**Background**

A rental firm hires out surveying instruments to builders and road crews. It needs a robotic total station: a tripod instrument that measures angles and distances, and turns by itself to follow a prism carried by one person. Units go to a new crew every week, ride in vans, stand in rain and dust, and come back to a small depot for checking.

**Goals**

- Both axes turn without end, at 200 degrees a second.
- Angles to 5 arc seconds; distance to a prism at 1,000 m.
- The eye can sight targets from 1.5 m to infinity.
- Fine pointing by hand works with gloves on.
- The instrument centres within 1 mm over a ground mark 0.6 to 2 m below the tripod head.
- It levels on a tripod head that is 5 degrees out.
- It runs 4 hours on its own battery, which the crew can change, and also from an outside 12 V supply while it turns.
- The depot can take up wear in the levelling screws without new parts.

**Constraints**

- 3,000 a year.
- At most 240 mm wide, 200 mm deep and 400 mm high, and 6.5 kg with battery and levelling base.
- It is snatched up by its handle: 170 N upward.
- IP65, -20 to +50 °C.
- Tripod screw 5/8"-11 UNC.
- The instrument lifts out of its levelling base, which also takes the firm's prism carriers: three feet of 9 mm at 120 degrees on a 52 mm circle, laid out after ISO 12858-3. Their prisms stand 192.5 mm above the seat, and so must the sight line.
- The maker is an instrument builder with machining, assembly and optical adjustment in house. Its suppliers cover sheet metal, plastics, rubber, springs, castings, forgings, gears, electronics, glass and surface treatment.

---

## What five arc seconds and a snatched handle ask for

Play of 1 µm across bearings 27 mm apart tips the axis by 7.6 arc seconds (0.001/27). So neither axis may have play. An axis 1 arc minute out of plumb shifts the horizontal reading of a 45 degree sight by up to 60 arc seconds, so a two-axis tilt sensor has to correct the readings.

The other load cases are 170 N on the handle, a finger on a key, and the motor's own reaction in the levelling base.

## Fitting a swinging telescope under a fixed sight line

The sight line is 192.5 mm above the seat. The telescope's furthest corner, the objective's rim, swings at 74 mm. The yoke's floor lies 79 mm below the axis and its cap stands 1.2 mm proud, which leaves 3.8 mm. Below that floor, 113.5 mm remain for the pan unit, plummet and wiring.

Two uprights carry the telescope. The battery sits behind a door in the left one, the control board and tilt motor in the right one. The grip would cut the 38 mm beam within about 17 degrees of the zenith, so the handle slides off.

| Choice | Taken | Rejected, and why |
|---|---|---|
| Drive | Direct axial-flux motors | Worm gear: 5 µm of backlash at 30 mm radius is 34 arc seconds, in which the servo hunts |
| Pan bearing | Preloaded angular contact pair | Plain shaft in a 34 mm sleeve: 2 µm of clearance is 12 arc seconds |
| Distance and tracking | Through the telescope's objective | Modules beside it: 40 mm of offset at 2 m is 1.1 degrees |
| Outside supply | Socket in the fixed base, slip ring | Socket in the upright: the cord winds round the tripod |
| Frame | Die-cast aluminium | Moulded plastic: about 30 times less stiff |

## Turning without gears

**Pan.** About 4 kg turns at a radius of gyration near 70 mm, or 0.02 kg·m². Reaching 200 degrees a second (3.5 rad/s) in half a second takes 0.14 N·m; the 72 mm motor gives 0.33 peak and 0.12 rated. At 2 A for 0.33 N·m, its back-EMF at full speed is about 0.6 V, from a battery that never falls below 6 V.

Pressing the outermost key with 2.5 N makes 2.5 × cos 23° × 79 mm = 0.18 N·m. The motor holds that briefly. Beyond about 4.5 N the head turns and the servo brings it back, because there is no brake.

The bearings are 20 x 32 x 7, back to back. A ground spacer between the inner rings sets an estimated preload of 150 N. Two opposed read heads cancel the code disc's eccentricity: 5 µm at 33 mm radius would be 31 arc seconds with one.

**Tilt.** The 58 mm motor is rated at 0.06 N·m. With a telescope of about 1.1 kg, that holds a centre of mass up to 5.6 mm off the axis, so the telescope has to be balanced. The magnets' pull preloads the right bearing. The left one is bonded in under 45 N.

**Levelling base.** Three wedges on a spring ring draw the feet down with an estimated 50 N each. At a friction of 0.15 and 26 mm radius, 150 N resists 0.59 N·m, above the motor's 0.33.

## One line for eye, laser and tracker

Two 5 mm prisms on a glass plate behind the objective send the laser and infrared out. There the beam has narrowed to about 38 × (1 − 25/86) = 27 mm, and they cover 9 % of it. A cross-dichroic cube sends each return to its own module.

The focusing lens slides in a reamed brass barrel and a plunger takes up its play. The focus ring's thread only pushes it, through a floating pin. Barrel, prism housing and eyepiece tube are all metal and stand on the telescope core, so no moulding sets the sight line.

## Over the mark and level

The optical plummet looks down through the hollow pan shaft. With f = 45 mm, focusing at 0.5 m moves the reticle 45²/455 = 4.5 mm, which is the draw tube's travel.

The three foot screws stand at 60 mm radius and have 10 mm of travel. That levels 5.5 degrees in the worst direction (10/104) and 6.3 in the best. A cone-point screw in each slit foot nut takes up thread wear.

## Picking it up

If all 170 N hangs on the two studs of the removable leg, each neck of 2.3 mm carries 85 N / 4.15 mm² = 20 MPa. At the other end, an 8 mm pin bears on about 3 mm of PC-ABS: 170/(8 × 3) = 7 MPa.

## What each piece is made of

| Pieces | Material | Process | What it asks of the shape |
|---|---|---|---|
| Yoke, telescope core, base, skirt, motor case, tribrach body, foot plate | A380 | Die casting, then machining | Draft; 0.3 to 0.7 mm of stock on most machined seats |
| Pan shaft, sleeve, spacer | 42CrMo4 | Turned, ground | Journals and shoulders ground true to each other |
| Trunnions, foot screws, base feet, studs, catch pin | Stainless 303 | Turned | Round forms, few cross holes |
| Foot nuts, centre nut, plummet head and tubes, focus barrel | Brass C360 | Turned | Fine threads, reamed bores |
| Focus sleeve, lens cell, prism housing | 6061-T6 | Turned, anodised | Fits masked |
| Motor back irons | S235 | Laser-cut, zinc-plated | Flat, 3 mm |
| Lock ring, spring leaves | Spring steel 301 | Laser-cut | Flat, 0.76 mm |
| Covers, doors, panel, handle, dials | PC-ABS | Injection moulding | Draft, even walls, rounded long corners |
| Foot wheels, lock cover, knob | PA6-GF30 | Injection moulding | The same |
| Keys, telescope gaskets | Silicone | Rubber moulding | Thin webs, stepped seam |
| Flat gaskets | EPDM sponge | Die cutting | One thickness each |
| Grip | 6063-T6 | Extrusion, sawn | One section |

At 3,000 a year, dies and moulds suit the large hollow pieces. Turned pieces need no tooling of their own.

## Keeping water out

The side covers squeeze 2 mm sponge to 1.3 mm; a collar at each screw sets the gap. An O-ring seals the motor case and a V-ring the turning joint, behind a skirt that runs 1 mm above the base. The handle post is open to the weather, so the radio in it has a sealed box of its own.

## Bought parts and wiring

Motors, bearings, code discs, read heads, slip rings, optics, distance and tracker modules, screen, tilt sensor and battery are bought.

The battery holds four 18650 cells of 3.5 Ah, two in series and two abreast; with 3 Ah cells it would run only 3.9 hours. Two cells side by side take 37 mm, so the pack is 39 mm thick, and its door stands 3 mm proud of the cover.

The instrument takes up to 13 V from outside, but a vehicle battery on charge gives 14.4 V or so. The supply cord in the box therefore has a bought, sealed vehicle converter, 9 to 32 V in and 12 V, 3 A out, and a fuse at its battery clips. The peak of 4.5 A × 7.2 V = 32 W draws 2.7 A from it. A vehicle's surges can exceed 32 V, so the converter has to be bought with a rating for them too. Its heat stays outside the instrument.

The pan motor's lead and the supply lead are flat, 1.2 mm thick. They rise in the 1.5 mm between the pan shaft's 12.5 mm bore and a thin tube that keeps the plummet's view clear. A capsule slip ring feeds the telescope. Leads to parts in the covers have loops, so a cover lifts 50 mm with them plugged.

## Order of assembly and service

1. Levelling base; base with slip ring and magnets.
2. Pan unit, let down on guide studs against the magnets.
3. Yoke and plummet; its cap goes on once the mark is set.
4. Telescope between the uprights, then trunnions, seals, bearings and motor. The cross-hair and modules are set on a collimator before the focus ring and upper cover go on.
5. Boards, panel and covers. Of these the right cover comes last, so the control board is reached by taking off one cover.
6. Battery, doors and handle.

## Check against the brief

- 200 degrees a second, endless: to be tested; voltage allows it, and torque does if seal drag, still unknown, leaves enough of the rated 0.12 and 0.06 N·m. It has to be measured before the motors are settled.
- 5 arc seconds; 1,000 m: to be tested.
- Focus from 1.5 m: met, 1.3 m. To infinity: not shown; the lens has 0.4 mm of travel left there, and 1 % on the objective's 86 mm shifts the image by 0.9 mm. A tolerance on that length, or a lens seat turned to suit each objective, must be fixed before release.
- Gloved pointing: two 40 mm dials; to be tested.
- Centring within 1 mm: to be tested; the focus range covers the heights.
- 5 degrees of levelling: met, 5.5.
- 4 hours: met by calculation with new cells in mild weather, 7.2 V × 7 Ah / 11 W = 4.6 hours. That spares 13 %, and lithium cells lose more at -20 °C, and in time with age. This miss stays open until the pack holds more or the buyer agrees to a shorter run. The run at -20 °C is to be tested.
- Battery changed by the crew: met, through the door.
- Outside supply: met, from 9 to 32 V through the converter in the supply cord, which covers a vehicle battery on charge. Starting the engine with the cord plugged in is to be tested.
- Wear in the levelling screws: met, by the cone-point screws.
- Size: met, 214 x 178 x 355 mm; 218 wide with the plummet drawn out, 186 deep as the head turns on its base, 358 high with the screws fully out.
- Mass: met by estimate, about 5.7 kg.
- 170 N: to be tested on the whole handle; the studs and pin are lightly stressed by the pull, as worked above. The studs' tightening, and the bending of the leg's plastic floor under their heads, are still to be worked out.
- IP65 and temperature: to be tested.
- Tripod thread, feet, lifting out and sight line height: met, with 5/8"-11, three feet of 9 mm on a 52 mm circle, and 192.5 mm.
- The firm's prism carriers: not shown. The lock ring grips a cone below a 5 mm neck on each foot, so a carrier's feet have to be measured against it.

The trade-offs I accept are no brake, a battery door that stands proud, a converter in the supply cord and a handle that must come off for steep sights.

design.py (build123d, millimetres) builds the pieces and their assembly, and ends with product, the parts list, where each made piece names the folder of its shop programs. Its other words: bodies: what moves as one, the first standing still; joins: how the copies of a body hold; joints: a tree, each at 0 in the pose drawn; stops: copies that meet at the end of a range; couples: gears, screws, belts and cables; followers: pushed along until they touch; springs: their two ends; cables: drawn only; order: each copy with the way it comes from, and how far; show: about six seconds of the product at work; bends: pressed aside as the other moves; limbs: a latch, tab or flap that bends as part of its piece; yearly: how many are made in a year; spec: the ratings, loads, sizes and flows of such a product; drives: what moves each axis; tools: tool points with their payload. Part 1 of 6:

FILE: design.py
"""Robotic total station: tribrach, pan unit, yoke, telescope, control panel and handle."""

import math
from collections import namedtuple
from copy import deepcopy
from functools import cache, wraps

from build123d import *


X, Y, Z = Vector(1, 0, 0), Vector(0, 1, 0), Vector(0, 0, 1)
CUT, KEEP = Mode.SUBTRACT, Mode.INTERSECT

# Main heights
SEAT_Z = 45.5  # tribrach seat
AXIS_Z = SEAT_Z + 192.5  # tilt axis
YOKE_BOTTOM, YOKE_TOP, HANDLE_TOP = 87, 282, 355

# Drafts, degrees
DRAFT, FINE_DRAFT, SHUT_OFF = 1.5, 0.7, 5  # the last where a mould's halves shut on each other

# Inside corners of mouldings: between walls, between thin ones, and where room is short
COVE, THIN_COVE, ROOT_COVE = 1, 0.8, 0.6

# Threads and screws; what is screwed into metal to stay goes in with thread locker, which also seals it; the covers' and the motor case's screws have a sealing coat under the head
PITCH = {2: 0.4, 2.5: 0.45, 3: 0.5, 4: 0.7, 5: 0.8}
CLEARANCE = {2: 2.4, 2.2: 2.6, 2.5: 2.9, 2.9: 3.3, 3: 3.4}
PILOT = {2.2: 1.75, 2.9: 2.3}  # for thread-forming screws
CORD, CORD_GROOVE, CORD_GLAND = 1, 1.3, 1.7  # O-rings: the width of a groove, and what it takes off the diameter; they are squeezed by 15 %
DRILL_POINT = 0.3  # height of a 118 degree point, in diameters

Hole = namedtuple("Hole", "at way d depth thread pitch", defaults=(0, 0))  # thread: its length, if the hole is tapped
Turned = namedtuple("Turned", "outside inside threads", defaults=((), ()))  # steps are (diameter, from z), and the last item is the end's z
Thread = namedtuple("Thread", "male d pitch start end")


def built_once(function):
    """Keeps a body that several pieces are cut from, and hands out copies."""
    kept = cache(function)
    return wraps(function)(lambda *sizes: deepcopy(kept(*sizes)))


def tan(degrees):
    return math.tan(math.radians(degrees))


def polar(radius, degrees, z=0):
    return Vector(radius * math.cos(math.radians(degrees)), radius * math.sin(math.radians(degrees)), z)


def around(first, count):
    return [first + 360 * k / count for k in range(count)]


def outline(corners, inset=0):
    """A face through corners (u, v) or (u, v, radius), counter-clockwise, drawn inward by inset."""
    points, bends = [Vector(*c[:2]) for c in corners], []
    for k, corner in enumerate(corners):
        before, after = (points[k] - points[k - 1]).normalized(), (points[(k + 1) % len(points)] - points[k]).normalized()
        half = math.atan2(before.cross(after).Z, before.dot(after)) / 2
        inward = Z.cross(before + after).normalized()
        tip = points[k] + inward * inset / math.cos(half)
        radius = max(corner[2] - inset * math.copysign(1, half), 0) if len(corner) > 2 else 0
        leg = radius * abs(math.tan(half))
        bends.append((tip - before * leg, tip + inward * math.copysign(radius / math.cos(half) - radius, half), tip + after * leg))
    edges = []
    for last, bend in zip(bends[-1:] + bends, bends):
        if (bend[0] - last[2]).length > 1e-6:
            edges.append(Edge.make_line(last[2], bend[0]))
        if (bend[2] - bend[0]).length > 1e-6:
            edges.append(Edge.make_three_point_arc(*bend))
    return Face(Wire(edges))


def oblong(u0, u1, v0, v1, radius=0):
    """The corners of a rectangle."""
    return [(u, v, radius) if radius else (u, v) for u, v in ((u0, v0), (u1, v0), (u1, v1), (u0, v1))]


def centred(size, radius=0):
    return oblong(-size[0] / 2, size[0] / 2, -size[1] / 2, size[1] / 2, radius)


def both_sides(half):
    """The corners of an outline that is symmetric about v, from those of its right half."""
    return half + [(-c[0], *c[1:]) for c in reversed(half)]


def prism(plane, corners, start, end, draft=0, inset=0):
    """An outline on a plane, extruded from start to end along its normal; it narrows toward the end by draft."""
    face = outline(corners, inset) if isinstance(corners, list) else corners
    solid = Solid.extrude_taper(face, Z * abs(end - start), draft) if draft else Solid.extrude(face, Z * abs(end - start))
    return solid.mirror(Plane.XY).moved(plane.offset(start).location) if end < start else solid.moved(plane.offset(start).location)


def peg(at, way, d, length, draft=0):
    """A round boss or pin of diameter d at its root, narrowing along its way by draft."""
    place = Plane(Vector(at), z_dir=way)
    return Solid.make_cone(d / 2, d / 2 - length * tan(draft), length, place) if draft else Solid.make_cylinder(d / 2, length, place)


def post(tip, way, d, length, draft=FINE_DRAFT):
    """A boss of diameter d at its tip, widening along its way to the wall that carries it."""
    return peg(tip, way, d, length, -draft)


def pilot(at, way, d, depth):
    """The cored hole for a thread-forming screw."""
    return peg(at, way, PILOT[d] + 0.1, depth, 0.55)


def spun(corners):
    """A section of corners (radius, z), revolved about z."""
    return Solid.revolve(outline(corners).moved(Plane.XZ.location), 360, Axis.Z)


def lead_in(at, way, d, size=0.5):
    """The chamfer at the mouth of a bore."""
    return peg(at, way, d + 2 * size, size, 45)


def tapped(at, way, d, thread, depth=0, pitch=0):
    pitch = pitch or PITCH[d]
    return Hole(Vector(at), way, d, depth or thread + 3 * pitch, thread, pitch)


def core_size(hole):
    return round(hole.d - hole.pitch, 2 if hole.d <= 3 else 1)


def drill(holes):
    """Drills and taps these holes in the part that is being built."""
    tools = []
    for hole in holes:
        r, core = hole.d / 2, core_size(hole) / 2
        thread = [(r, hole.thread), (core, hole.thread)] if 0 < hole.thread < hole.depth else []
        end = core if thread else r
        section = [(0, -0.5), (r, -0.5), *thread, (end, hole.depth), (0, hole.depth + 2 * DRILL_POINT * end)]
        tools.append(spun(section).moved(Plane(Vector(hole.at), z_dir=hole.way).location))
    add(tools, mode=CUT)


def contour(steps, inside=False, edge=0.3):
    """The points (diameter, z) of a stepped shaft or bore, with a lead-in on each corner that isn't a groove's. A list is a contour as it stands."""
    if isinstance(steps, list) or not steps:
        return list(steps)
    side, sizes = -1 if inside else 1, [s[0] for s in steps[:-1]]
    stations = [s[1] for s in steps[:-1]] + [steps[-1]]
    groove = [0 < k < len(sizes) - 1 and side * sizes[k - 1] > side * d < side * sizes[k + 1] for k, d in enumerate(sizes)]
    points = []
    for k, d in enumerate(sizes):
        for other, z, way in ((k - 1, stations[k], 1), (k + 1, stations[k + 1], -1)):
            proud = d and (not 0 <= other < len(sizes) or side * (d - sizes[other]) > 2 * edge + 0.15 and not groove[other])
            points += [(round(d - side * 2 * edge, 3), z), (d, round(z + way * edge, 3))][::way] if proud else [(d, z)]
    return points


def lathe(piece):
    """Revolves a turned piece's section in the part that is being built. A point (diameter, z, radius) is reached by an arc."""
    outside = contour(piece.outside)
    inside = contour(piece.inside, inside=True) or [(0, outside[0][1]), (0, outside[-1][1])]
    points, edges = outside + inside[::-1], []
    for a, b in zip(points, points[1:] + points[:1]):
        start, end = Vector(a[0] / 2, 0, a[1]), Vector(b[0] / 2, 0, b[1])
        if len(b) > 2:
            bulge = b[2] - math.sqrt(b[2] ** 2 - (end - start).length ** 2 / 4)
            edges.append(Edge.make_three_point_arc(start, (start + end) / 2 + Y.cross(end - start).normalized() * bulge, end))
        elif (end - start).length > 1e-6:
            edges.append(Edge.make_line(start, end))
    revolve(Face(Wire(edges)), Axis.Z)


def flutes(count, solid, first=0):
    """Copies of a solid, evenly spaced about z."""
    return [solid.rotate(Axis.Z, angle) for angle in around(first, count)]


def edges_at(part, axis, end):
    """The outer edges of a part's last (-1) or first (0) face along an axis."""
    return part.faces().sort_by(axis)[end].outer_wire().edges()


# ---------------------------------------------------------------- Tribrach
FOOT_R, FOOT_ANGLES = 60, around(0, 3)  # foot screws
PLATE_TOP, PLATE_WALL, PAD_H = 11, 3, 1
PLATE_CORNERS = [(*tuple(Vector(70, side * 8).rotate(Axis.Z, a))[:2], 4) for a in FOOT_ANGLES for side in (-1, 1)]
BALL_D, BALL_Z, SOCKET_D, BALL_SLIDE = 10, 8.8, 10.6, 0.6  # each ball lies in a radial 90 degree vee, and slides along it as the tribrach tilts
SPRING_PLATE_T, SPRING_HOLE_D = 0.76, 8.6  # two leaves under a steel disc; the balls lift their corners by 0.35, with about 27 N on each
DISC_Z = PLATE_TOP + 2 * SPRING_PLATE_T
NUT_Z = DISC_Z + 2.2
CENTRE_THREAD, TRIPOD_THREAD = 22, 15.875  # 5/8"-11 UNC tripod screw, ISO 12858-2
WHEEL_D, WHEEL_BOTTOM, WHEEL_TOP, WHEEL_FLOOR, WHEEL_RIBS = 39.5, 15.2, 27, 19, 36
FOOT_NECK_D = 7  # at the full tilt of 6.3 degrees, the neck stays 0.3 clear of the leaves' slots and the wheel 0.4 over the leaves
FOOT_PITCH, FOOT_NUT_D, FOOT_NUT_BOTTOM = 0.75, 13, 26
FOOT_NUT_STEP, FOOT_SCREW_TOP, KNURL_D, FOOT_RELIEF = 45.2, 48.2, 8.2, WHEEL_FLOOR + 1.3  # a washer on the screw's top stops on the nut's step
FOOT_NUT_NECK, NUT_SLIT, NUT_SLIT_END = 12.6, 0.8, -4.5  # the set screw's cone opens a slit across the nut, which takes up the thread's play and wear
BODY_BOTTOM, BODY_TOP, BODY_FLOOR, BODY_R, RECESS_R = 36.5, 55, 40, 56, 50.4
LOBE_R, LOBE_W, SET_SCREW_Z = 72, 22, 42
SET_SCREW_WAYS, SET_SCREW_WALLS = (0, 120, 300), (LOBE_R - FOOT_R, LOBE_R - FOOT_R, 11.4)  # from each nut's axis: the direction, and how far to the body's face
SPOT_FACE_D, SPOT_FACE_H = 4, 3  # the last screw goes in by a slanting flank, and its drill starts on a spot face
SPOT_FACE_WAY = SET_SCREW_WAYS[-1]
SPOT_FACE_AT = polar(FOOT_R, FOOT_ANGLES[-1], SET_SCREW_Z) + polar(SET_SCREW_WALLS[-1], SPOT_FACE_WAY)
LOBE = [(56.4, -LOBE_W / 2, 14), (LOBE_R, -LOBE_W / 2, 5), (LOBE_R, LOBE_W / 2, 5), (56.4, LOBE_W / 2, 14), (*tuple(polar(69.2, 60))[:2], BODY_R)]
BODY_CORNERS = [(*tuple(Vector(x, y).rotate(Axis.Z, a))[:2], r) for a in FOOT_ANGLES for x, y, r in LOBE]
NOTCH_ANGLE, NOTCH_W, NOTCH_Z = -68, 26, 46  # clears the base's socket
CLAMP_ANGLE, CLAMP_Z = -41, 45.5
LEVEL_AT, LEVEL_D, LEVEL_H, LEVEL_FLOOR, LEVEL_CORING = polar(62, 165), 16, 8, 46, 42.5
LEVEL_SCREWS, LEVEL_RING, LEVEL_Z = [polar(4.5, a) for a in around(165, 3)], (12, 1.5), LEVEL_FLOOR + 1.2  # three screws set the vial on an O-ring
STUD_R, STUD_ANGLES, STUD_D, STUD_NECK = 26, around(NOTCH_ANGLE + 60, 3), 9, 5  # three feet, ISO 12858-3
SEAT_STOCK = 0.3  # the seat's pads are milled, on the tribrach and on the base
# The lock ring is a spring. Its slots narrow, and their edges ride up a cone on each foot: a wedge of 5 degrees, which locks itself. Over the last 8 degrees they bend the ring
# by 0.3 into the body's recesses, and it draws each foot down with about 50 N, for 20 to 30 N at the lever. It is drawn locked, and flat
LOCK_T, LOCK_R, LOCK_SWING, LOCK_SPARE, LOCK_RAMP, LOCK_NARROWS, LOCK_RECESS = 0.76, 34, 30, 2, 21, (4.8, 2.6), 0.6
LOCK_Z, LEVER_ANGLE, LEVER_W, LEVER_R = BODY_BOTTOM - LOCK_T, 184, 8, 64
POST_ANGLES, LOCK_POST_D, LEVER_GRIP_R = [a + 60 for a in STUD_ANGLES], 6.5, 57.5
PLUNGER_R, PLUNGER_D, PLUNGER_L, PLUNGER_COLLAR = 16.5, 4, 5, 0.9
PLUNGER_AT = polar(PLUNGER_R, POST_ANGLES[0], LOCK_Z - 0.1)
LOCK_COVER_R, LOCK_COVER_Z, LOCK_DISH_R, LOCK_DISH_Z, LOCK_SCREW_SEAT = 36.4, 31, 20.5, 26.5, 32.8

FOOT_SCREW = Turned([(0, BALL_Z - 5), (10, BALL_Z, 5), (KNURL_D, BALL_Z + 2.86, 5), (FOOT_NECK_D, BALL_Z + 3.6), (FOOT_NECK_D, WHEEL_BOTTOM - 0.5), (KNURL_D, WHEEL_BOTTOM - 0.5),
                     (KNURL_D, WHEEL_FLOOR - 0.5), (8, WHEEL_FLOOR), (6.9, WHEEL_FLOOR), (6.9, FOOT_RELIEF), (8, FOOT_RELIEF),
                     (8, FOOT_SCREW_TOP - 0.6), (6.8, FOOT_SCREW_TOP)], (), [Thread(True, 8, FOOT_PITCH, FOOT_RELIEF, FOOT_SCREW_TOP)])  # the wheel's seat is knurled
FOOT_SCREW_HOLES = [tapped((0, 0, FOOT_SCREW_TOP), -Z, 4, 8.5)]
FOOT_NUT = Turned(((16, FOOT_NUT_BOTTOM), (FOOT_NUT_D + 0.04, BODY_BOTTOM), (FOOT_NUT_NECK, SET_SCREW_Z - 1), FOOT_NUT_STEP + 6), ((8, FOOT_NUT_BOTTOM), (9.5, FOOT_NUT_STEP), FOOT_NUT_STEP + 6),
                  [Thread(False, 8, FOOT_PITCH, FOOT_NUT_BOTTOM, FOOT_NUT_STEP)])
CENTRE_NUT = Turned(((CENTRE_THREAD, 2.5), (20.4, PLATE_TOP), (30, NUT_Z), 18.6), ((TRIPOD_THREAD, 2.5), 18.6),
                    [Thread(True, CENTRE_THREAD, 1, 2.5, PLATE_TOP), Thread(False, TRIPOD_THREAD, 2.309, 2.5, 18.6)])
SPRING_DISC = Turned([(69, DISC_Z), (69, DISC_Z + 1), (65, NUT_Z)], [(22.5, DISC_Z), (22.5, NUT_Z)])
TOMMY_HOLES = [Hole(polar(15, a, NUT_Z + 2), -polar(1, a), 2, 3) for a in around(10, 8)]
FOOT_PLATE_HOLES = [tapped((0, 0, PLATE_TOP), -Z, CENTRE_THREAD, 13, 13, 1)]
BODY_HOLES = [
    *[Hole(polar(STUD_R, a, SEAT_Z), -Z, STUD_D + 0.1, 10) for a in STUD_ANGLES],
    *[tapped(polar(STUD_R, a, BODY_BOTTOM), Z, 2.5, 5.5) for a in POST_ANGLES],
    *[tapped(polar(FOOT_R, a, SET_SCREW_Z) + polar(wall, way), -polar(1, way), 3, wall - 5, wall - 5) for a, way, wall in zip(FOOT_ANGLES, SET_SCREW_WAYS, SET_SCREW_WALLS)],
    *[Hole(LEVEL_AT + at + Z * LEVEL_FLOOR, -Z, CLEARANCE[2], 5) for at in LEVEL_SCREWS],
    tapped(polar(BODY_R, CLAMP_ANGLE, CLAMP_Z), -polar(1, CLAMP_ANGLE), 5, 8, 8),
]


@built_once
def foot_plate_room():
    """The coring of the foot plate's underside."""
    top = PLATE_TOP - PLATE_WALL
    with BuildPart() as room:
        add(prism(Plane.XY, PLATE_CORNERS, -1, top, 3, inset=PLATE_WALL))
        add(flutes(3, prism(Plane.XY, [(FOOT_R - 7.7, -4.5), (FOOT_R + 15, -17.6), (FOOT_R + 15, 17.6), (FOOT_R - 7.7, 4.5)], top + 1, -2, 3, inset=-0.5)), mode=CUT)  # solid under the foot screws
        add(post((0, 0, 2), Z, 29, PLATE_TOP, 2), mode=CUT)
        add(flutes(3, prism(Plane.XY, oblong(10, FOOT_R, -2, 2), top + 1, 3, 3)), mode=CUT)  # ribs
    return room.part


@built_once
def foot_plate_casting():
    with BuildPart() as plate:
        add(prism(Plane.XY, PLATE_CORNERS, 0, PLATE_TOP, DRAFT))
        fillet(edges_at(plate, Axis.Z, -1), 0.8)
        add(foot_plate_room(), mode=CUT)
        add([prism(Plane.XY, oblong(30, 60, -30, 30), -1, PAD_H).rotate(Axis.Z, a + 60) for a in FOOT_ANGLES], mode=CUT)  # it stands on its corners
        apex, r = BALL_Z - BALL_D / math.sqrt(2), SOCKET_D / 2
        vee = [(1.5, apex + 1.5), (r, apex + r), (r + 0.25, PLATE_TOP + 1)]
        ends = [spun([(0, apex + 1.5), *vee, (0, PLATE_TOP + 1)]).moved(Pos(FOOT_R + side * BALL_SLIDE, 0)) for side in (-1, 1)]
        add(flutes(3, prism(Plane.YZ, both_sides(vee), FOOT_R - BALL_SLIDE, FOOT_R + BALL_SLIDE) + ends), mode=CUT)
        add(peg((0, 0, 0), Z, 20, 12, 2.5), mode=CUT)
    return plate.part


def make_foot_plate():
    with BuildPart() as plate:
        add(foot_plate_casting())
        drill(FOOT_PLATE_HOLES)
    return plate.part


def make_spring_plate():
    with BuildPart() as plate:
        with BuildSketch():
            add(outline(PLATE_CORNERS, 2))
            Circle(CENTRE_THREAD / 2 + 0.25, mode=CUT)
            with PolarLocations(FOOT_R, 3):
                SlotCenterToCenter(2 * BALL_SLIDE, SPRING_HOLE_D, mode=CUT)
        extrude(amount=SPRING_PLATE_T)
    return plate.part


def make_spring_disc():
    with BuildPart() as disc:
        lathe(SPRING_DISC)
    return disc.part


def make_centre_nut():
    with BuildPart() as nut:
        lathe(CENTRE_NUT)
        drill(TOMMY_HOLES)
    return nut.part


def make_foot_screw():
    with BuildPart() as screw:
        lathe(FOOT_SCREW)
        drill(FOOT_SCREW_HOLES)
    return screw.part


def make_foot_nut():
    with BuildPart() as nut:
        lathe(FOOT_NUT)
        add(prism(Plane.XY, oblong(NUT_SLIT_END, 8, -8, 8), SET_SCREW_Z - NUT_SLIT / 2, SET_SCREW_Z + NUT_SLIT / 2), mode=CUT)
    return nut.part


def make_foot_wheel():
    r, bore, shoulder = WHEEL_D / 2, KNURL_D / 2 - 0.04, WHEEL_TOP - 1.2
    with BuildPart() as wheel:
        add(spun([(bore, WHEEL_BOTTOM), (10.7, WHEEL_BOTTOM), (11, WHEEL_TOP - 3, COVE), (r - 3.1, WHEEL_TOP - 3.5, COVE), (r - 2.8, WHEEL_BOTTOM), (r, WHEEL_BOTTOM, 1), (r - 0.2, shoulder, 1.5),
                  (9.9, WHEEL_TOP - 0.1), (9.8, WHEEL_TOP + 0.6), (8.8, WHEEL_TOP + 0.6), (8.5, WHEEL_FLOOR, THIN_COVE), (bore, WHEEL_FLOOR)]))
        add(spun([(6.4, WHEEL_BOTTOM - 1), (8.7, WHEEL_BOTTOM - 1), (8.5, WHEEL_FLOOR - 2.2, THIN_COVE), (6.6, WHEEL_FLOOR - 2.2, THIN_COVE)]), mode=CUT)  # cored
        flute = spun([(0, 0), (1, 0, 0.9), (1.15, 13), (0, 13)]).moved(Plane((r + 0.3, 0, WHEEL_BOTTOM + 1.4), z_dir=(-0.02, 0, 1)).location)
        add(flutes(WHEEL_RIBS, flute, 180 / WHEEL_RIBS), mode=CUT)
    return wheel.part


def make_foot_cap():
    r = FOOT_NUT_D / 2
    with BuildPart() as cap:
        add(spun([(4.9, -2.8), (r - 0.3, -2.8), (r + 0.2, -2.2), (r + 0.2, 0), (8.2, 0), (8.1, 0.9), (r, 1), (r - 0.15, 5.2, 2), (0, 5.2), (0, 3.5), (4.7, 3.5, 0.8)]))
    return cap.part


def lock_recesses():
    return [peg(polar(STUD_R, a, BODY_BOTTOM), Z, 42, LOCK_RECESS, 10) & peg((0, 0, BODY_BOTTOM), Z, 2 * LOCK_R + 0.8, LOCK_RECESS, 10) for a in STUD_ANGLES]


@built_once
def tribrach_body_casting():
    with BuildPart() as body:
        add(prism(Plane.XY, BODY_CORNERS, BODY_BOTTOM, BODY_TOP, 1))
        fillet(edges_at(body, Axis.Z, -1), 1.2)
        add(peg(LEVEL_AT + Z * BODY_BOTTOM, Z, LEVEL_D + 6.5, BODY_TOP - BODY_BOTTOM - 1.5, DRAFT))
        add(post((0, 0, BODY_FLOOR), Z, 2 * RECESS_R, 16, 2), mode=CUT)
        add([peg(polar(STUD_R, a, BODY_FLOOR - 1), Z, 17, SEAT_Z + SEAT_STOCK - BODY_FLOOR + 1, 3) for a in STUD_ANGLES])  # the seat
        add([peg(polar(STUD_R, a, BODY_FLOOR - 1), Z, 8, 6, 3) for a in POST_ANGLES])
        notch = both_sides([(NOTCH_W / 2, NOTCH_Z, 4), (NOTCH_W / 2 + 0.6, BODY_TOP + 1)])
        add(prism(Plane.YZ, notch, 45, 65).rotate(Axis.Z, NOTCH_ANGLE), mode=CUT)
        add([peg(polar(FOOT_R, a, BODY_TOP), -Z, FOOT_NUT_D - 0.5, BODY_TOP - BODY_BOTTOM, 1.5) for a in FOOT_ANGLES], mode=CUT)
        add(post(LEVEL_AT + Z * LEVEL_FLOOR, Z, LEVEL_D + 0.3, 10, 2.5), mode=CUT)
        add([peg(LEVEL_AT + Z * BODY_BOTTOM, Z, LEVEL_D - 2, LEVEL_CORING - BODY_BOTTOM, 3), *lock_recesses()], mode=CUT)
        add(post((0, 0, BODY_BOTTOM - 1), Z, 22, 6, 4), mode=CUT)  # the plummet looks through
    return body.part


def make_tribrach_body():
    with BuildPart() as body:
        add(tribrach_body_casting())
        add([peg(Z * SEAT_Z, Z, 72, 1), *[peg(polar(FOOT_R, a, BODY_BOTTOM), Z, FOOT_NUT_D, 20) for a in FOOT_ANGLES]], mode=CUT)
        add(peg(SPOT_FACE_AT, polar(1, SPOT_FACE_WAY), SPOT_FACE_D, SPOT_FACE_H), mode=CUT)
        drill(BODY_HOLES)
    return body.part


def lock_slot():
    """For the foot on +x: wide where its head comes through, then narrowing."""
    wide, narrow = LOCK_NARROWS
    flank = lambda side: [polar(STUD_R + side * width, a) for a, width in ((-LOCK_RAMP, wide), ((LOCK_SPARE - LOCK_RAMP) / 2, (wide + narrow) / 2), (LOCK_SPARE, narrow))]
    with BuildSketch() as slot:
        with BuildLine():
            for side in (-1, 1):
                ThreePointArc(flank(side))
                ThreePointArc([polar(STUD_R + side * wide, a) for a in (-LOCK_SWING, -(LOCK_SWING + LOCK_RAMP) / 2, -LOCK_RAMP)])
            for a, width, way in ((-LOCK_SWING, wide, -90), (LOCK_SPARE, narrow, 90)):
                ThreePointArc(polar(STUD_R - width, a), polar(STUD_R, a) + polar(width, a + way), polar(STUD_R + width, a))
        make_face()
    return slot.face()


def make_lock_ring():
    """Turned back by its swing, it lets the feet go."""
    slots = flutes(3, lock_slot(), STUD_ANGLES[0])
    with BuildPart() as ring:
        with BuildSketch():
            Circle(LOCK_R)
            with Locations(Location(polar(LEVER_R / 2, LEVER_ANGLE), LEVER_ANGLE)):
                Rectangle(LEVER_R, LEVER_W)
            Circle(12, mode=CUT)
            add(slots, mode=CUT)
            for a in POST_ANGLES:
                SlotArc(Edge.make_circle(STUD_R, start_angle=a - LOCK_SWING, end_angle=a), LOCK_POST_D + 0.3, mode=CUT)
            with Locations(*[polar(PLUNGER_R, POST_ANGLES[0] - turn) for turn in (0, LOCK_SWING)]):  # detents: shut and open
                Circle(1, mode=CUT)
        extrude(amount=LOCK_T)
    return ring.part


def make_lock_grip():
    with BuildPart() as grip:
        add(prism(Plane.YZ, oblong(-6.5, 6.5, -2, LOCK_T + 2, 1.5), LEVER_GRIP_R, LEVER_R + 2, 1))
        fillet(edges_at(grip, Axis.X, -1), 1)
        add(prism(Plane.YZ, oblong(-LEVER_W / 2 - 0.1, LEVER_W / 2 + 0.1, -0.07, LOCK_T + 0.07), LEVER_GRIP_R - 1, LEVER_R), mode=CUT)
    return grip.part


def lever_way():
    return prism(Plane.XY, oblong(30, 40, -15, 15), LOCK_Z - 0.1, BODY_BOTTOM + 1).rotate(Axis.Z, LEVER_ANGLE + LOCK_SWING / 2)


def make_lock_cover():
    floor, rim = LOCK_COVER_Z + 1.6, LOCK_Z - 0.1
    with BuildPart() as cover:
        add(spun([(10.2, LOCK_DISH_Z), (LOCK_DISH_R - 0.1, LOCK_DISH_Z, 0.8), (LOCK_DISH_R, LOCK_COVER_Z, THIN_COVE), (LOCK_COVER_R - 0.1, LOCK_COVER_Z, 1), (LOCK_COVER_R, BODY_BOTTOM),
                  (LOCK_COVER_R - 1.6, BODY_BOTTOM), (LOCK_COVER_R - 1.7, floor, THIN_COVE), (LOCK_DISH_R - 1.6, floor), (LOCK_DISH_R - 1.7, LOCK_DISH_Z + 1.6, THIN_COVE), (10, LOCK_DISH_Z + 1.6)]))
        for a in POST_ANGLES:
            add(post(polar(STUD_R, a, rim), -Z, 9.4, rim - floor + 0.5, 1))
            add(peg(polar(STUD_R, a, rim), Z, LOCK_POST_D, BODY_BOTTOM - rim))
            add([peg(polar(STUD_R, a, LOCK_COVER_Z), Z, 5.4, LOCK_SCREW_SEAT - LOCK_COVER_Z, 1), peg(polar(STUD_R, a, LOCK_COVER_Z), Z, CLEARANCE[2.5], 8)], mode=CUT)
        add(post(PLUNGER_AT - Z * PLUNGER_COLLAR, -Z, 7, PLUNGER_AT.Z - LOCK_DISH_Z - 2, 1))
        add([peg(PLUNGER_AT, -Z, PLUNGER_D + 0.15, PLUNGER_L + 0.1), lever_way()], mode=CUT)
    return cover.part


KNOB_D, KNOB_H, KNOB_R, KNOB_RIBS, KNOB_BAND = 16.4, 9, 58.5, 44, 5.5
KNOB_STUD_D, KNOB_STUD_L, KNOB_STUD_IN = 5, 16, 7


def make_clamp_knob():
    r = KNOB_D / 2
    with BuildPart() as knob:
        add(spun([(0, 0), (4.2, 0), (4.35, KNOB_H - 2), (r - 2.25, KNOB_H - 2), (r - 2.1, 0), (r, 0), (r - 0.15, KNOB_H - 0.5), (r - 0.7, KNOB_H), (0, KNOB_H + 0.2)]))
        add(flutes(KNOB_RIBS, prism(Plane.XY, [(r - 0.4, 0), (r + 0.2, -0.5), (r + 0.2, 0.5)], KNOB_H - KNOB_BAND, 12).rotate(Axis((r, 0, 0), Y), -1)), mode=CUT)
        add(peg((0, 0, 0), Z, KNOB_STUD_D, KNOB_STUD_IN), mode=CUT)
    return knob.part


def make_clamp_stud():
    with BuildPart() as stud:
        add(peg((0, 0, 0), -Z, KNOB_STUD_D, KNOB_STUD_L))
    return stud.part


# ---------------------------------------------------------------- Base and pan unit
BASE_TURN = NOTCH_ANGLE + 90  # the base is drawn with its socket toward -y
BASE_R, BASE_RING_R, BASE_RING_Z, BASE_TOP, BASE_FLOOR, BASE_DECK = 49.8, 52.5, 56.6, 60.4, 48.5, 59
BASE_STOCK = 0.5
CASE_PILOT_D, CASE_SCREW_R, CASE_ANGLES = 96, 44.3, around(45, 4)
COLLAR_R, COLLAR_TOP, CASE_SEAL_Z = 49.7, 62.4, 60  # the base's collar stands up inside the skirt, and an O-ring seals the motor case in it
CASE_FLANGE_TOP, CASE_CEILING, CASE_TOP = 63, 76, 80
ROTOR_SCREW_R, ROTOR_ANGLES = 20.5, around(60, 3)
RING_SCREW_R, RING_ANGLES, RING_EAR_Z = 19.5, around(0, 3), 52  # slip ring
SOCKET_Z, SOCKET_THREAD, WINDOW_D = 53.6, 9, 14
LUG_ANGLE, INDEX_ANGLE = 45, -41  # a lug and an index groove on the base ring
IRON_T, MAGNET_T, COIL_T, COIL_FILM = 3.04, 4, 2.2, 0.2  # both motors; the air gaps are 0.7 and 0.9
PAN_MOTOR_D, PAN_MOTOR_BORE, PAN_COIL_SIDE, MAGNET_NOTCH_D = 72, 36, 5, 7.2  # notches in the magnet ring leave its disc's screws free
PAN_SHOULDER, PAN_THREAD, PAN_FLAT = 72, 18, 8
PAN_IRON_Z = PAN_SHOULDER - IRON_T
SLEEVE_SCREW_R, SLEEVE_ANGLES, SLEEVE_PILOT_D, SLEEVE_FLANGE_TOP = 25, around(0, 3), 38, 84
PAN_DISC_Z, PAN_DISC_D = 100, 66
DECK_BOTTOM, DECK_TOP, SPIGOT_D, SPIGOT_TOP, SPIGOT_SCREW_R = 117, 121, 22, 119.2, 15
PLUMMET_ANGLE, PLUMMET_Z = 216, 132
SPIGOT_ANGLES = around(PLUMMET_ANGLE + 60, 3)
SKIRT_BOTTOM, SKIRT_TOP, SKIRT_LUG_Z, SKIRT_SEAT = BASE_TOP + 1, 84.4, 79, 83.3
SKIRT_R, SKIRT_TOP_R, SKIRT_WALL, SKIRT_SCREW_R, SKIRT_ANGLES = 52.8, 59.3, 2.9, 46.2, around(30, 4)
SKIRT_LEAN = math.degrees(math.atan2(SKIRT_TOP_R - SKIRT_R, SKIRT_TOP - SKIRT_BOTTOM))
SKIRT_PLUG_ANGLE, SKIRT_PLUG_Z, LOCK_SLOT_Z = -37, 69, 79.7
SKIRT_PLUG_AT = polar(SKIRT_R + (SKIRT_PLUG_Z - SKIRT_BOTTOM) * tan(SKIRT_LEAN), SKIRT_PLUG_ANGLE, SKIRT_PLUG_Z)
SKIRT_PLUG_WAY = polar(1, SKIRT_PLUG_ANGLE, -tan(SKIRT_LEAN)).normalized()

STUD_HEAD, STUD_CONE = 33.2, (LOCK_Z - 0.36, LOCK_Z + 0.44)
BASE_FOOT = Turned([(STUD_D - 0.6, STUD_HEAD), (STUD_D, STUD_HEAD + 0.3), (STUD_D, STUD_CONE[0]), (STUD_NECK, STUD_CONE[1]), (STUD_NECK, BODY_BOTTOM + 1), (STUD_D, BODY_BOTTOM + 1), (STUD_D, SEAT_Z),
                    (3.9, SEAT_Z), (3.9, SEAT_Z + 1.6), (5, SEAT_Z + 1.6), (5, 52.7), (4.4, 53)], (), [Thread(True, 5, 0.8, SEAT_Z + 1.6, 53)])
BASE_FOOT_HOLES = [Hole(Vector(STUD_D / 2, 0, 41.5), -X, 2.5, STUD_D + 1)]  # for a tommy bar
# The axis is a matched pair of angular contact bearings, back to back, with no play: the pan nut clamps the coil disc, the collar, both inner rings and the spacer against the shaft's shoulder.
# The rings' press fits close the bearings, so the spacer is ground longer than the sleeve between its shoulders, which leaves the pair its preload of 150 N. The upper one also bears 260 N of weight and magnets' pull
PAN_BEARING, PAN_RING_D, PAN_BEARING_ZS, PAN_ABUTMENT_D = (20, 32, 7), 24, (CASE_CEILING, 103), 23.5  # bore, outside, width; the inner ring's outside
SPACER_FROM, SPACER_TO, SLEEVE_TOP = PAN_BEARING_ZS[0] + PAN_BEARING[2], PAN_BEARING_ZS[1], PAN_BEARING_ZS[1] + PAN_BEARING[2]
SPACER_EXTRA = 0.03  # matched to each pair as it is fitted
SHAFT_FOOT, SHAFT_BORE, SHAFT_FLARE, PAN_THREAD_FROM, PAN_FLAT_TOP = 50, 12.5, 3.5, 64, PAN_SHOULDER + 0.5
PAN_SHAFT = Turned(((16, SHAFT_FOOT), (PAN_THREAD, PAN_THREAD_FROM), (16.4, PAN_FLAT_TOP - 1.6), (PAN_BEARING[0] + 0.01, PAN_FLAT_TOP), (PAN_ABUTMENT_D, SLEEVE_TOP), (36, SLEEVE_TOP + 1.5),
                    (SPIGOT_D - 0.03, DECK_BOTTOM), SPIGOT_TOP),
                   [(SHAFT_BORE + 0.6, SHAFT_FOOT), (SHAFT_BORE, SHAFT_FOOT + 0.3), (SHAFT_BORE, SPIGOT_TOP - SHAFT_FLARE), (SHAFT_BORE + 2 * SHAFT_FLARE, SPIGOT_TOP)],
                   [Thread(True, PAN_THREAD, 1, PAN_THREAD_FROM, PAN_FLAT_TOP - 1.6)])
PAN_SLEEVE = Turned(((SLEEVE_PILOT_D - 0.06, CASE_CEILING), (58, CASE_TOP), (38, SLEEVE_FLANGE_TOP), (44, 97), (39.95, PAN_DISC_Z), SLEEVE_TOP),
                    ((PAN_BEARING[1] - 0.01, CASE_CEILING), (28.5, SPACER_FROM), (PAN_BEARING[1] - 0.01, SPACER_TO), SLEEVE_TOP))
PAN_SPACER, PAN_COLLAR = (Turned(((PAN_ABUTMENT_D, low), high), ((PAN_BEARING[0] + 0.06, low), high)) for low, high in ((SPACER_FROM - SPACER_EXTRA, SPACER_TO), (PAN_SHOULDER, CASE_CEILING)))
# The motor's and the slip ring's leads are flat. Each comes in by a slot in the shaft's foot, and rises straight between the bore and a tube that keeps the plummet's beam clear
LEAD_ANGLES, LEAD_SLOT_W, LEAD_SLOT_TOP, FLAT_LEAD_T = (PLUMMET_ANGLE - 120, PLUMMET_ANGLE + 120), 7.938, PAN_THREAD_FROM - 0.2, 1.2
SIGHT_TUBE_D, SIGHT_TUBE_WALL, SIGHT_TUBE_FROM, SIGHT_TUBE_TO = 9.525, 0.5, 55, 125
PAN_SHAFT_HOLES = [tapped(polar(SPIGOT_SCREW_R, a, DECK_BOTTOM), -Z, 3, 6.5, 6.5) for a in SPIGOT_ANGLES]
MAGNET_DISC_HOLES, COUNTERSINK = [Hole(polar(ROTOR_SCREW_R, a, IRON_T), -Z, CLEARANCE[3], 4) for a in ROTOR_ANGLES], 6.8  # the heads lie flush, under the turning motor lead
FUSE_AT = polar(33, -85, BASE_FLOOR)
SLEEVE_HOLES = [Hole(polar(SLEEVE_SCREW_R, a, CASE_TOP), Z, CLEARANCE[3], 5) for a in SLEEVE_ANGLES]
BASE_HOLES = [
    *[tapped(polar(STUD_R, a - BASE_TURN, SEAT_Z), Z, 5, 8.8, 10) for a in STUD_ANGLES],
    *[tapped(polar(CASE_SCREW_R, a, BASE_DECK), -Z, 3, 7) for a in CASE_ANGLES],
    *[tapped(polar(ROTOR_SCREW_R, a, BASE_DECK), -Z, 3, 6.5) for a in ROTOR_ANGLES],
    *[tapped(polar(RING_SCREW_R, a, RING_EAR_Z), -Z, 2, 3.8, 4.6) for a in RING_ANGLES],
    tapped((0, -BASE_RING_R, SOCKET_Z), Y, SOCKET_THREAD, 7.5, 7.5, 0.5),
]
CASE_HOLES = [*[tapped(polar(SLEEVE_SCREW_R, a, CASE_TOP), -Z, 3, 5, 5) for a in SLEEVE_ANGLES], *[Hole(polar(CASE_SCREW_R, a, CASE_FLANGE_TOP), -Z, CLEARANCE[3], 5) for a in CASE_ANGLES]]
SKIRT_HOLES = [*[Hole(polar(SKIRT_SCREW_R, a, SKIRT_SEAT), -Z, CLEARANCE[3], 5) for a in SKIRT_ANGLES], tapped(SKIRT_PLUG_AT, -SKIRT_PLUG_WAY, 6, 4, 4, 0.75)]


@built_once
def base_casting():
    top, rim, under, pilot_r = BASE_DECK + BASE_STOCK, SEAT_Z - 3, SEAT_Z + SEAT_STOCK, CASE_PILOT_D / 2
    with BuildPart() as base:
        add(spun([(5.5, under), (46.6, under), (46.8, rim), (BASE_R - 0.35, rim), (BASE_R, BASE_RING_Z), (BASE_RING_R, BASE_RING_Z), (BASE_RING_R - 0.15, BASE_TOP), (COLLAR_R + 0.1, BASE_TOP),
                  (COLLAR_R, COLLAR_TOP), (pilot_r - 0.3, COLLAR_TOP), (pilot_r - 0.4, top), (46.9, top), (46.3, BASE_FLOOR, 1), (WINDOW_D / 2 + 0.15, BASE_FLOOR),
                  (WINDOW_D / 2 + 0.05, BASE_FLOOR - 1.5), (5.6, BASE_FLOOR - 1.5)]))
        add([peg(polar(STUD_R, a - BASE_TURN, under), -Z, 18, 2 * SEAT_STOCK, 10) for a in STUD_ANGLES])  # the seat
        add([post(polar(STUD_R, a - BASE_TURN, 58.2), -Z, 9, 10.5, 3) for a in STUD_ANGLES])
        add([post(polar(CASE_SCREW_R, a, top), -Z, 7, 12, 3) for a in CASE_ANGLES])
        add([post(polar(ROTOR_SCREW_R, a, top), -Z, 6.5, 12, 3) for a in ROTOR_ANGLES])
        add([post(polar(RING_SCREW_R, a, RING_EAR_Z), -Z, 5.5, 4.5, 3) for a in RING_ANGLES])
        add([prism(Plane.XY, oblong(-7.4, 7.4, -BASE_RING_R, -48.6, 1), BASE_RING_Z, end, 1) for end in (47.5, BASE_TOP)])  # socket pad
        add(prism(Plane.XY, oblong(50, 55.5, -4, 4, 1), BASE_RING_Z, BASE_TOP, 2).rotate(Axis.Z, LUG_ANGLE - BASE_TURN))
        add(prism(Plane.XY, [(BASE_RING_R - 0.5, 0), (BASE_RING_R + 0.5, -0.8), (BASE_RING_R + 0.5, 0.8)], BASE_RING_Z, BASE_TOP, -1.5).rotate(Axis.Z, INDEX_ANGLE - BASE_TURN), mode=CUT)
    return base.part


def make_base():
    with BuildPart() as base:
        add(base_casting())
        add([peg(Z * BASE_DECK, Z, CASE_PILOT_D, 4), lead_in(Z * COLLAR_TOP, -Z, CASE_PILOT_D), peg(Z * SEAT_Z, -Z, 72, 1)], mode=CUT)
        drill(BASE_HOLES)
    return base.part


def make_base_foot():
    with BuildPart() as foot:
        lathe(BASE_FOOT)
        drill(BASE_FOOT_HOLES)
    return foot.part


@built_once
def motor_case_casting():
    low, high = BASE_DECK - BASE_STOCK, CASE_TOP + BASE_STOCK
    with BuildPart() as case:
        add(spun([(37.6, low), (CASE_PILOT_D / 2 + 0.6, low), (CASE_PILOT_D / 2 + 0.4, CASE_FLANGE_TOP), (40.7, CASE_FLANGE_TOP, 0.8), (40.2, high, 2), (SLEEVE_PILOT_D / 2 - 0.4, high),
                  (SLEEVE_PILOT_D / 2 - 0.7, CASE_CEILING), (36.9, CASE_CEILING, 1.5)]))
    return case.part


def make_motor_case():
    with BuildPart() as case:
        add(motor_case_casting())
        add(peg((0, 0, BASE_DECK), Z, CASE_PILOT_D - 0.05, CASE_TOP - BASE_DECK), mode=KEEP)
        add([peg((0, 0, BASE_DECK), Z, SLEEVE_PILOT_D, 30), lead_in(Z * CASE_TOP, -Z, SLEEVE_PILOT_D)], mode=CUT)
        add(spun(oblong((CASE_PILOT_D - CORD_GLAND) / 2, CASE_PILOT_D, CASE_SEAL_Z, CASE_SEAL_Z + CORD_GROOVE)), mode=CUT)
        drill(CASE_HOLES)
    return case.part


def make_pan_sleeve():
    with BuildPart() as sleeve:
        lathe(PAN_SLEEVE)
        drill(SLEEVE_HOLES)
    return sleeve.part


def lead_ways(start, low, high):
    """The two leads' slots, from this radius outward."""
    half = LEAD_SLOT_W / 2
    return [prism(Plane.XY, oblong(start, 30, -half, half, half), low, high).rotate(Axis.Z, a) for a in LEAD_ANGLES]


def make_pan_shaft():
    with BuildPart() as shaft:
        lathe(PAN_SHAFT)
        add(prism(Plane.XY, oblong(PAN_FLAT, 11, -8, 8), PAN_THREAD_FROM - 1, PAN_FLAT_TOP), mode=CUT)  # drives the coil disc
        add(lead_ways(-LEAD_SLOT_W / 2, SHAFT_FOOT, LEAD_SLOT_TOP), mode=CUT)
        drill(PAN_SHAFT_HOLES)
    return shaft.part


def make_pan_spacer():
    with BuildPart() as spacer:
        lathe(PAN_SPACER)
    return spacer.part


def make_pan_collar():
    with BuildPart() as collar:
        lathe(PAN_COLLAR)
    return collar.part


def make_sight_tube():
    with BuildPart() as tube:
        with BuildSketch(Plane.XY.offset(SIGHT_TUBE_FROM)):
            Circle(SIGHT_TUBE_D / 2)
            Circle(SIGHT_TUBE_D / 2 - SIGHT_TUBE_WALL, mode=CUT)
        extrude(amount=SIGHT_TUBE_TO - SIGHT_TUBE_FROM)
    return tube.part


def iron_disc(d, bore, flat=0):
    """A motor's back iron."""
    with BuildPart() as disc:
        with BuildSketch():
            Circle(d / 2)
            Circle(bore / 2, mode=CUT)
            if flat:
                add(outline(oblong(flat, bore / 2 + 1, -bore / 2, bore / 2)))
        extrude(amount=IRON_T)
    return disc.part


def magnet_disc_blank():
    return iron_disc(PAN_MOTOR_D, 32)


def make_pan_magnet_disc():
    with BuildPart() as disc:
        add(magnet_disc_blank())
        drill(MAGNET_DISC_HOLES)
        add([lead_in(hole.at, hole.way, hole.d, (COUNTERSINK - hole.d) / 2) for hole in MAGNET_DISC_HOLES], mode=CUT)
    return disc.part


def make_pan_coil_disc():
    return iron_disc(PAN_MOTOR_D, PAN_THREAD + 0.2, flat=PAN_FLAT + 0.1)


def security_slot():
    return prism(Plane.YZ, oblong(-4.2, 4.2, LOCK_SLOT_Z - 1.3, LOCK_SLOT_Z + 1.3, 0.8), 60, 53.5, 2)


def lug_sides(start=35, top=SKIRT_TOP):
    return [prism(Plane.XY, oblong(start, 62, -5.3, 5.3), SKIRT_BOTTOM, top, SHUT_OFF).rotate(Axis.Z, a) for a in SKIRT_ANGLES]


@built_once
def skirt_casting():
    bore = COLLAR_R + 0.8
    with BuildPart() as skirt:
        add(spun([(bore, SKIRT_BOTTOM), (SKIRT_R, SKIRT_BOTTOM), (SKIRT_TOP_R, SKIRT_TOP), (SKIRT_TOP_R - SKIRT_WALL, SKIRT_TOP), (bore - 0.1, SKIRT_BOTTOM + 3)]))
        lug = [(SKIRT_SCREW_R - 3.7, SKIRT_SEAT), (SKIRT_SCREW_R - 3.9, SKIRT_LUG_Z), (bore - 0.5, SKIRT_LUG_Z), (bore - 0.05, SKIRT_BOTTOM + 2), (SKIRT_TOP_R - 2, SKIRT_SEAT)]
        with BuildPart(mode=Mode.PRIVATE) as lugs:
            add(spun(lug))
            add(Compound(lug_sides()), mode=KEEP)
        add(lugs.part)
        add(security_slot(), mode=CUT)
    return skirt.part


def make_skirt():
    with BuildPart() as skirt:
        add(skirt_casting())
        drill(SKIRT_HOLES)
    return skirt.part


def make_socket_cap():
    """Its strap ends in an eye round the socket."""
    with BuildPart() as cap:
        add(spun([(5.3, 0), (8.2, 0, 0.6), (8.1, 7.5, 0.8), (0, 7.8), (0, 5), (5.3, 5)]))
        add(spun(oblong(5.3, 6.9, -3.9, -2.7)))
        add(prism(Plane.XZ, [(6, -3.9), (10.8, -3.9, 2), (10.8, 5.5, 2), (7, 5.5), (7, 4.3), (9.6, 4.3, 0.8), (9.6, -2.7, 0.8), (6, -2.7)], -1.5, 1.5))
    return cap.part


# ---------------------------------------------------------------- Yoke
SIDE = both_sides([(39.7, YOKE_BOTTOM, 5.5), (37.8, 250, 130), (29.4, YOKE_TOP, 5.5)])  # an upright seen along the tilt axis: (y, z, radius)
SEAM_TOP, SEAM_LEAN, SEAM_GAP = 64.2, 1.5, 0.4
# The covers' gaskets are closed-cell sponge in a rebate behind a lip; a collar round each screw stands on the yoke, and leaves them squeezed by 0.7
SPONGE_T, REBATE, LIP, SCREW_COLLAR = 2, 0.9, 0.8, 5.2
SPONGE_SQUEEZE = (SPONGE_T - SEAM_GAP - REBATE) / 2  # on each side

COVER_BOSS_D, FRONT_BOSS_D = 8.2, 7.2  # the yoke's bosses carry the collars and the sponge round them; the front cover's are long, and thicken with their draft
INNER_X, INNER_WALL_X, YOKE_WALL = 33, 38, 4
BOX_X, BOX_FRONT, BOX_REAR, BOX_TOP, BOX_WALL = 55, -50, 56, 159, 4
FLANGE_Z, FLOOR_HOLE_D, HATCH_D, DECK_END = 84.5, 68.5, 42, 26
COVER_SCREWS = [(side * y, z) for y, z in ((26.2, 275.5), (31.8, 198), (34, 95.5)) for side in (-1, 1)]
FRONT_SCREWS = [(side * 43, z) for z in (92.6, 153.4) for side in (-1, 1)]
PANEL_SCREWS = [(side * 34, z) for z in (108, 140) for side in (-1, 1)]
PAN_HEAD_XS, PAN_HEAD_Y, PAN_HEAD_Z, PAN_HEAD_BEVEL = (42.3, 47), -9, 107, 2  # a head's heel is bevelled to pass the front cover's boss
BOX_PORT_Z, BOX_PORT_D = 144, 15  # cable ways in the box's side walls
PANEL_PORT, PANEL_PORT_D = (18, 134), 12
PLUG_X, PLUG_ZS = 45, (AXIS_Z - 22, AXIS_Z + 22)  # screws that close two adjusting holes
RIGHT_SEAT_D, RIGHT_SEAT_X, RIGHT_BOSS_X = 35, 39, 49
LEFT_SEAT_D, LEFT_SEAT_X, LEFT_BOSS_X, BOND_GAP = 30, 37, 44, 0.02
SHOULDER_D, SEAL_TRACK_D, TILT_SEAL_W = LEFT_SEAT_D + BOND_GAP, 20, 4  # a lip seal lies in this bore on the weather's side of each bearing
RETAINER_R, RETAINER_ANGLES = 22, around(30, 3)
STATOR_R, STATOR_ANGLES, STATOR_X = 35, around(90, 3), 64.1
TILT_HEAD_Y, TILT_HEAD_Z, TILT_HEAD_X = 29, 12, 41
CONTROL_X, CONTROL_Z, CONTROL_SIZE, CONTROL_HOLES = 60, 130, (60, 56), (51, 47)
DRIVER_X, DRIVER_Z, DRIVER_SIZE, DRIVER_HOLES = 43, 181, (48, 30), (41, 23)
LEVELLER_X, LEVELLER_Z, LEVELLER_HOLES = 58, 112, (34, 28)  # the compensator stands on four milled pads; two have its screws, two its dowels
LEVELLER_FIT, LEVELLER_SLOT = 3.02, 4  # the dowels' hole in its flange, and the length of their slot
HANDLE_STUDS = [(43, -10), (43, 10)]
TONGUE_X, TONGUE_T, POST_SCREW_Z, POST_SCREW_XS = (-59, -37), 6, 289.5, (-54, -42)  # carries the handle post
AERIAL_PORT, AERIAL_PORT_D = (-48, 13), 8  # it passes the radio's plug
SERIAL_PLATE, FOOT_BLEND = oblong(-63.5, -42, 167, 176, 1.5), 3  # a recess in the left upright's front; the blend between the uprights and the box
YOKE_STOCK = 0.5

RIGHT = Plane((0, 0, AXIS_Z), x_dir=Y, z_dir=X)  # frames on the tilt axis; their z runs outward
LEFT = Plane((0, 0, AXIS_Z), x_dir=-Y, z_dir=-X)
PLUMMET = Plane((0, 0, PLUMMET_Z), x_dir=Z, z_dir=polar(1, PLUMMET_ANGLE))


def seam_x(z):
    return SEAM_TOP + (YOKE_TOP - z) * tan(SEAM_LEAN)


def seam(gap=0):
    return Plane((seam_x(0) + gap, 0, 0), x_dir=Y, z_dir=(1, 0, tan(SEAM_LEAN)))


def boss_x(z):
    """The end of a cover screw's boss."""
    return round(seam_x(z), 1)


def front_at(x, z):
    """The point of an upright's face toward the eyepiece, and the way into it."""
    low, high = (min(p.X for p in outline(SIDE).intersect(Edge.make_line((-50, h), (0, h))).vertices()) for h in (z - 1, z + 1))
    return Vector(x, (low + high) / 2, z), Vector(0, 2, low - high).normalized()


def corners_of(size):
    return [(u * size[0] / 2, v * size[1] / 2) for u in (-1, 1) for v in (-1, 1)]


def on_axis(radius, angle, x):
    return RIGHT.from_local_coords(polar(radius, angle, x))


COVER_HOLES = {side: [tapped((side * boss_x(z), y, z), -X * side, 2.5, 6.5) for y, z in COVER_SCREWS] for side in (-1, 1)}
FRONT_HOLES = [tapped((x, BOX_REAR, z), -Y, 2.5, 6.5) for x, z in FRONT_SCREWS]
PANEL_HOLES = [tapped((x, BOX_FRONT, z), Y, 3, 6) for x, z in PANEL_SCREWS]
FLANGE_HOLES = [tapped(polar(SKIRT_SCREW_R, a, SKIRT_SEAT), Z, 3, 9, 9) for a in SKIRT_ANGLES]
PAN_HEAD_HOLES = [tapped((side * x, PAN_HEAD_Y, PAN_HEAD_Z), -Y, 2, 6) for side in (-1, 1) for x in PAN_HEAD_XS]
RETAINER_HOLES = [tapped(on_axis(RETAINER_R, a, RIGHT_BOSS_X), -X, 2.5, 6) for a in RETAINER_ANGLES]
STATOR_HOLES = [tapped(on_axis(STATOR_R, a, STATOR_X), -X, 3, 6) for a in STATOR_ANGLES]
TILT_HEAD_HOLES = [tapped((-TILT_HEAD_X, y, AXIS_Z + z), X, 2, 4.2, 5) for y, z in corners_of((2 * TILT_HEAD_Y, 2 * TILT_HEAD_Z))]
BOARD_HOLES = [tapped((x, y, middle + z), -X, 2.5, 4.2, 5.2) for x, middle, size in ((CONTROL_X, CONTROL_Z, CONTROL_HOLES), (DRIVER_X, DRIVER_Z, DRIVER_HOLES)) for y, z in corners_of(size)]
LEVELLER_TAPS = [tapped((-LEVELLER_X, y, LEVELLER_Z + z), X, 3, 9, 9) for y, z in corners_of(LEVELLER_HOLES) if y * z > 0]
LEVELLER_DOWELS = [Hole(Vector(-LEVELLER_X, y, LEVELLER_Z + z), X, 3, 9) for y, z in corners_of(LEVELLER_HOLES) if y * z < 0]
PLUG_HOLES = [tapped(*front_at(PLUG_X, z), 3, 5, 5) for z in PLUG_ZS]
YOKE_HOLES = [
    *COVER_HOLES[-1], *COVER_HOLES[1], *FRONT_HOLES, *PANEL_HOLES, *FLANGE_HOLES, *PAN_HEAD_HOLES, *RETAINER_HOLES, *STATOR_HOLES, *TILT_HEAD_HOLES, *BOARD_HOLES, *LEVELLER_TAPS, *PLUG_HOLES,
    *[Hole(polar(SPIGOT_SCREW_R, a, DECK_BOTTOM), Z, CLEARANCE[3], 5) for a in SPIGOT_ANGLES],
    *[tapped((x, y, YOKE_TOP), -Z, 3, 5.4, 6.2) for x, y in HANDLE_STUDS],
    *[Hole(Vector(x, TONGUE_T / 2, POST_SCREW_Z), -Y, CLEARANCE[2.9], 7) for x in POST_SCREW_XS],
    Hole(Vector(*AERIAL_PORT, YOKE_TOP), -Z, AERIAL_PORT_D, 6),
]


def wall_boss(y, z, r):
    """The outline of a screw's boss that joins the nearest wall of an upright, or both at a corner."""
    low, high = (z - r - 9 * (z < YOKE_BOTTOM + 10), z + r + 9 * (z > YOKE_TOP - 10))
    return oblong(y - r - 9 * (y < 0), y + r + 9 * (y > 0), low, high, r - 0.2)


@built_once
def upright_room():
    """The hollow of the right upright; the left one is the same, turned."""
    with BuildPart() as room:
        add(prism(Plane.YZ, SIDE, 72, INNER_WALL_X, 1.2, inset=YOKE_WALL - 0.3))
        add(prism(Plane.YZ, oblong(-50, 50, 70, BOX_TOP + 1), 30, BOX_X, 3), mode=CUT)
        add([prism(Plane.YZ, wall_boss(y, z, COVER_BOSS_D / 2), 30, 72, FINE_DRAFT, inset=-42 * tan(FINE_DRAFT)) for y, z in COVER_SCREWS], mode=CUT)
    return room.part


@built_once
def box_room():
    """The hollow under the telescope, open to the objective side."""
    half, front, middle = BOX_X - BOX_WALL - 0.4, BOX_FRONT + BOX_WALL, (DECK_BOTTOM + DECK_TOP) / 2
    with BuildPart() as room:
        add(prism(Plane.XZ, oblong(-half, half, YOKE_BOTTOM + BOX_WALL - 0.4, BOX_TOP - BOX_WALL + 0.4, 2), -BOX_REAR - 1, -front, 0.6))
        deck = [(BOX_FRONT, middle - 3.1), (DECK_END, middle - 2.3), (DECK_END, middle + 2.3), (BOX_FRONT, middle + 3.1)]
        add(prism(Plane.YZ, deck, -BOX_X, BOX_X), mode=CUT)
        add([post((x, BOX_REAR + 2, z), -Y, FRONT_BOSS_D, 108, 0.55) for x, z in FRONT_SCREWS], mode=CUT)
        add([post((x, front + 6, z), -Y, 7, 7, 3) for x, z in PANEL_SCREWS], mode=CUT)
        for side in (-1, 1):
            ledge = oblong(*sorted((side * (PAN_HEAD_XS[0] - 2.3), side * BOX_X)), PAN_HEAD_Z - 2.1, PAN_HEAD_Z + 2.1, 1.5)  # for a read head
            add(prism(Plane.XZ, ledge, -PAN_HEAD_Y, -BOX_FRONT, -0.6), mode=CUT)
    return room.part


@built_once
def upright():
    inner = Plane((INNER_X, 0, BOX_TOP), z_dir=(1, 0, -tan(0.6)))
    with BuildPart() as part:
        add(prism(Plane.YZ, SIDE, 20, 75))
        split(bisect_by=inner)
        fillet(edges_at(part, Axis.X, 0), 5)
        split(bisect_by=seam(), keep=Keep.BOTTOM)
    return part.part


def upright_blend():
    """Round the right upright's foot, on the box's top."""
    half = -front_at(0, BOX_TOP + FOOT_BLEND)[0].Y - 0.03
    with BuildPart() as blend:
        add(prism(Plane.XY, oblong(25, 80, -45, 45), BOX_TOP - 1, BOX_TOP))
        add(prism(Plane.XY, oblong(INNER_X + 0.06, 75, -half, half, 5), BOX_TOP, BOX_TOP + FOOT_BLEND + 0.5))
        fillet(blend.faces().filter_by(Axis.Z).sort_by(Axis.Z)[1].inner_wires()[0].edges(), FOOT_BLEND)
        add(prism(Plane.XZ, [(26, BOX_TOP - 0.5), (BOX_X - 2, BOX_TOP - 0.5), (BOX_X - 6, BOX_TOP + 4), (26, BOX_TOP + 4)], -44, 44), mode=KEEP)
    return blend.part


def serial_recess():
    at, way = front_at(0, sum(z for _, z, _ in SERIAL_PLATE) / 4)
    return prism(Plane(at, x_dir=X, z_dir=-way), [(x, z - at.Z, r) for x, z, r in SERIAL_PLATE], 0.5, -0.4, 5)


def yoke_openings():
    """The cored holes, by the side that they open to."""
    side_port = lambda side: peg((side * BOX_X, 8, BOX_PORT_Z), -X * side, BOX_PORT_D, 6.5, 4)
    mouth = on_axis(0, 0, RIGHT_BOSS_X + 1)
    return {"+X": [side_port(1), peg(mouth, -X, SHOULDER_D - 0.4, 18, 1.5), peg(mouth, -X, RIGHT_SEAT_D - 0.4, mouth.X - RIGHT_SEAT_X - YOKE_STOCK, 1.5)],
            "-X": [side_port(-1), peg(on_axis(0, 0, -LEFT_BOSS_X), X, LEFT_SEAT_D - 0.4, 12, 1.3)],
            "-Y": [peg((PANEL_PORT[0], BOX_FRONT, PANEL_PORT[1]), Y, PANEL_PORT_D, 6, 4)],
            "+Z": [peg((0, 0, BOX_TOP), -Z, HATCH_D - 0.4, 5.5, 3)],
            "-Z": [peg((0, 0, SKIRT_SEAT), Z, FLOOR_HOLE_D, 9, 4)]}
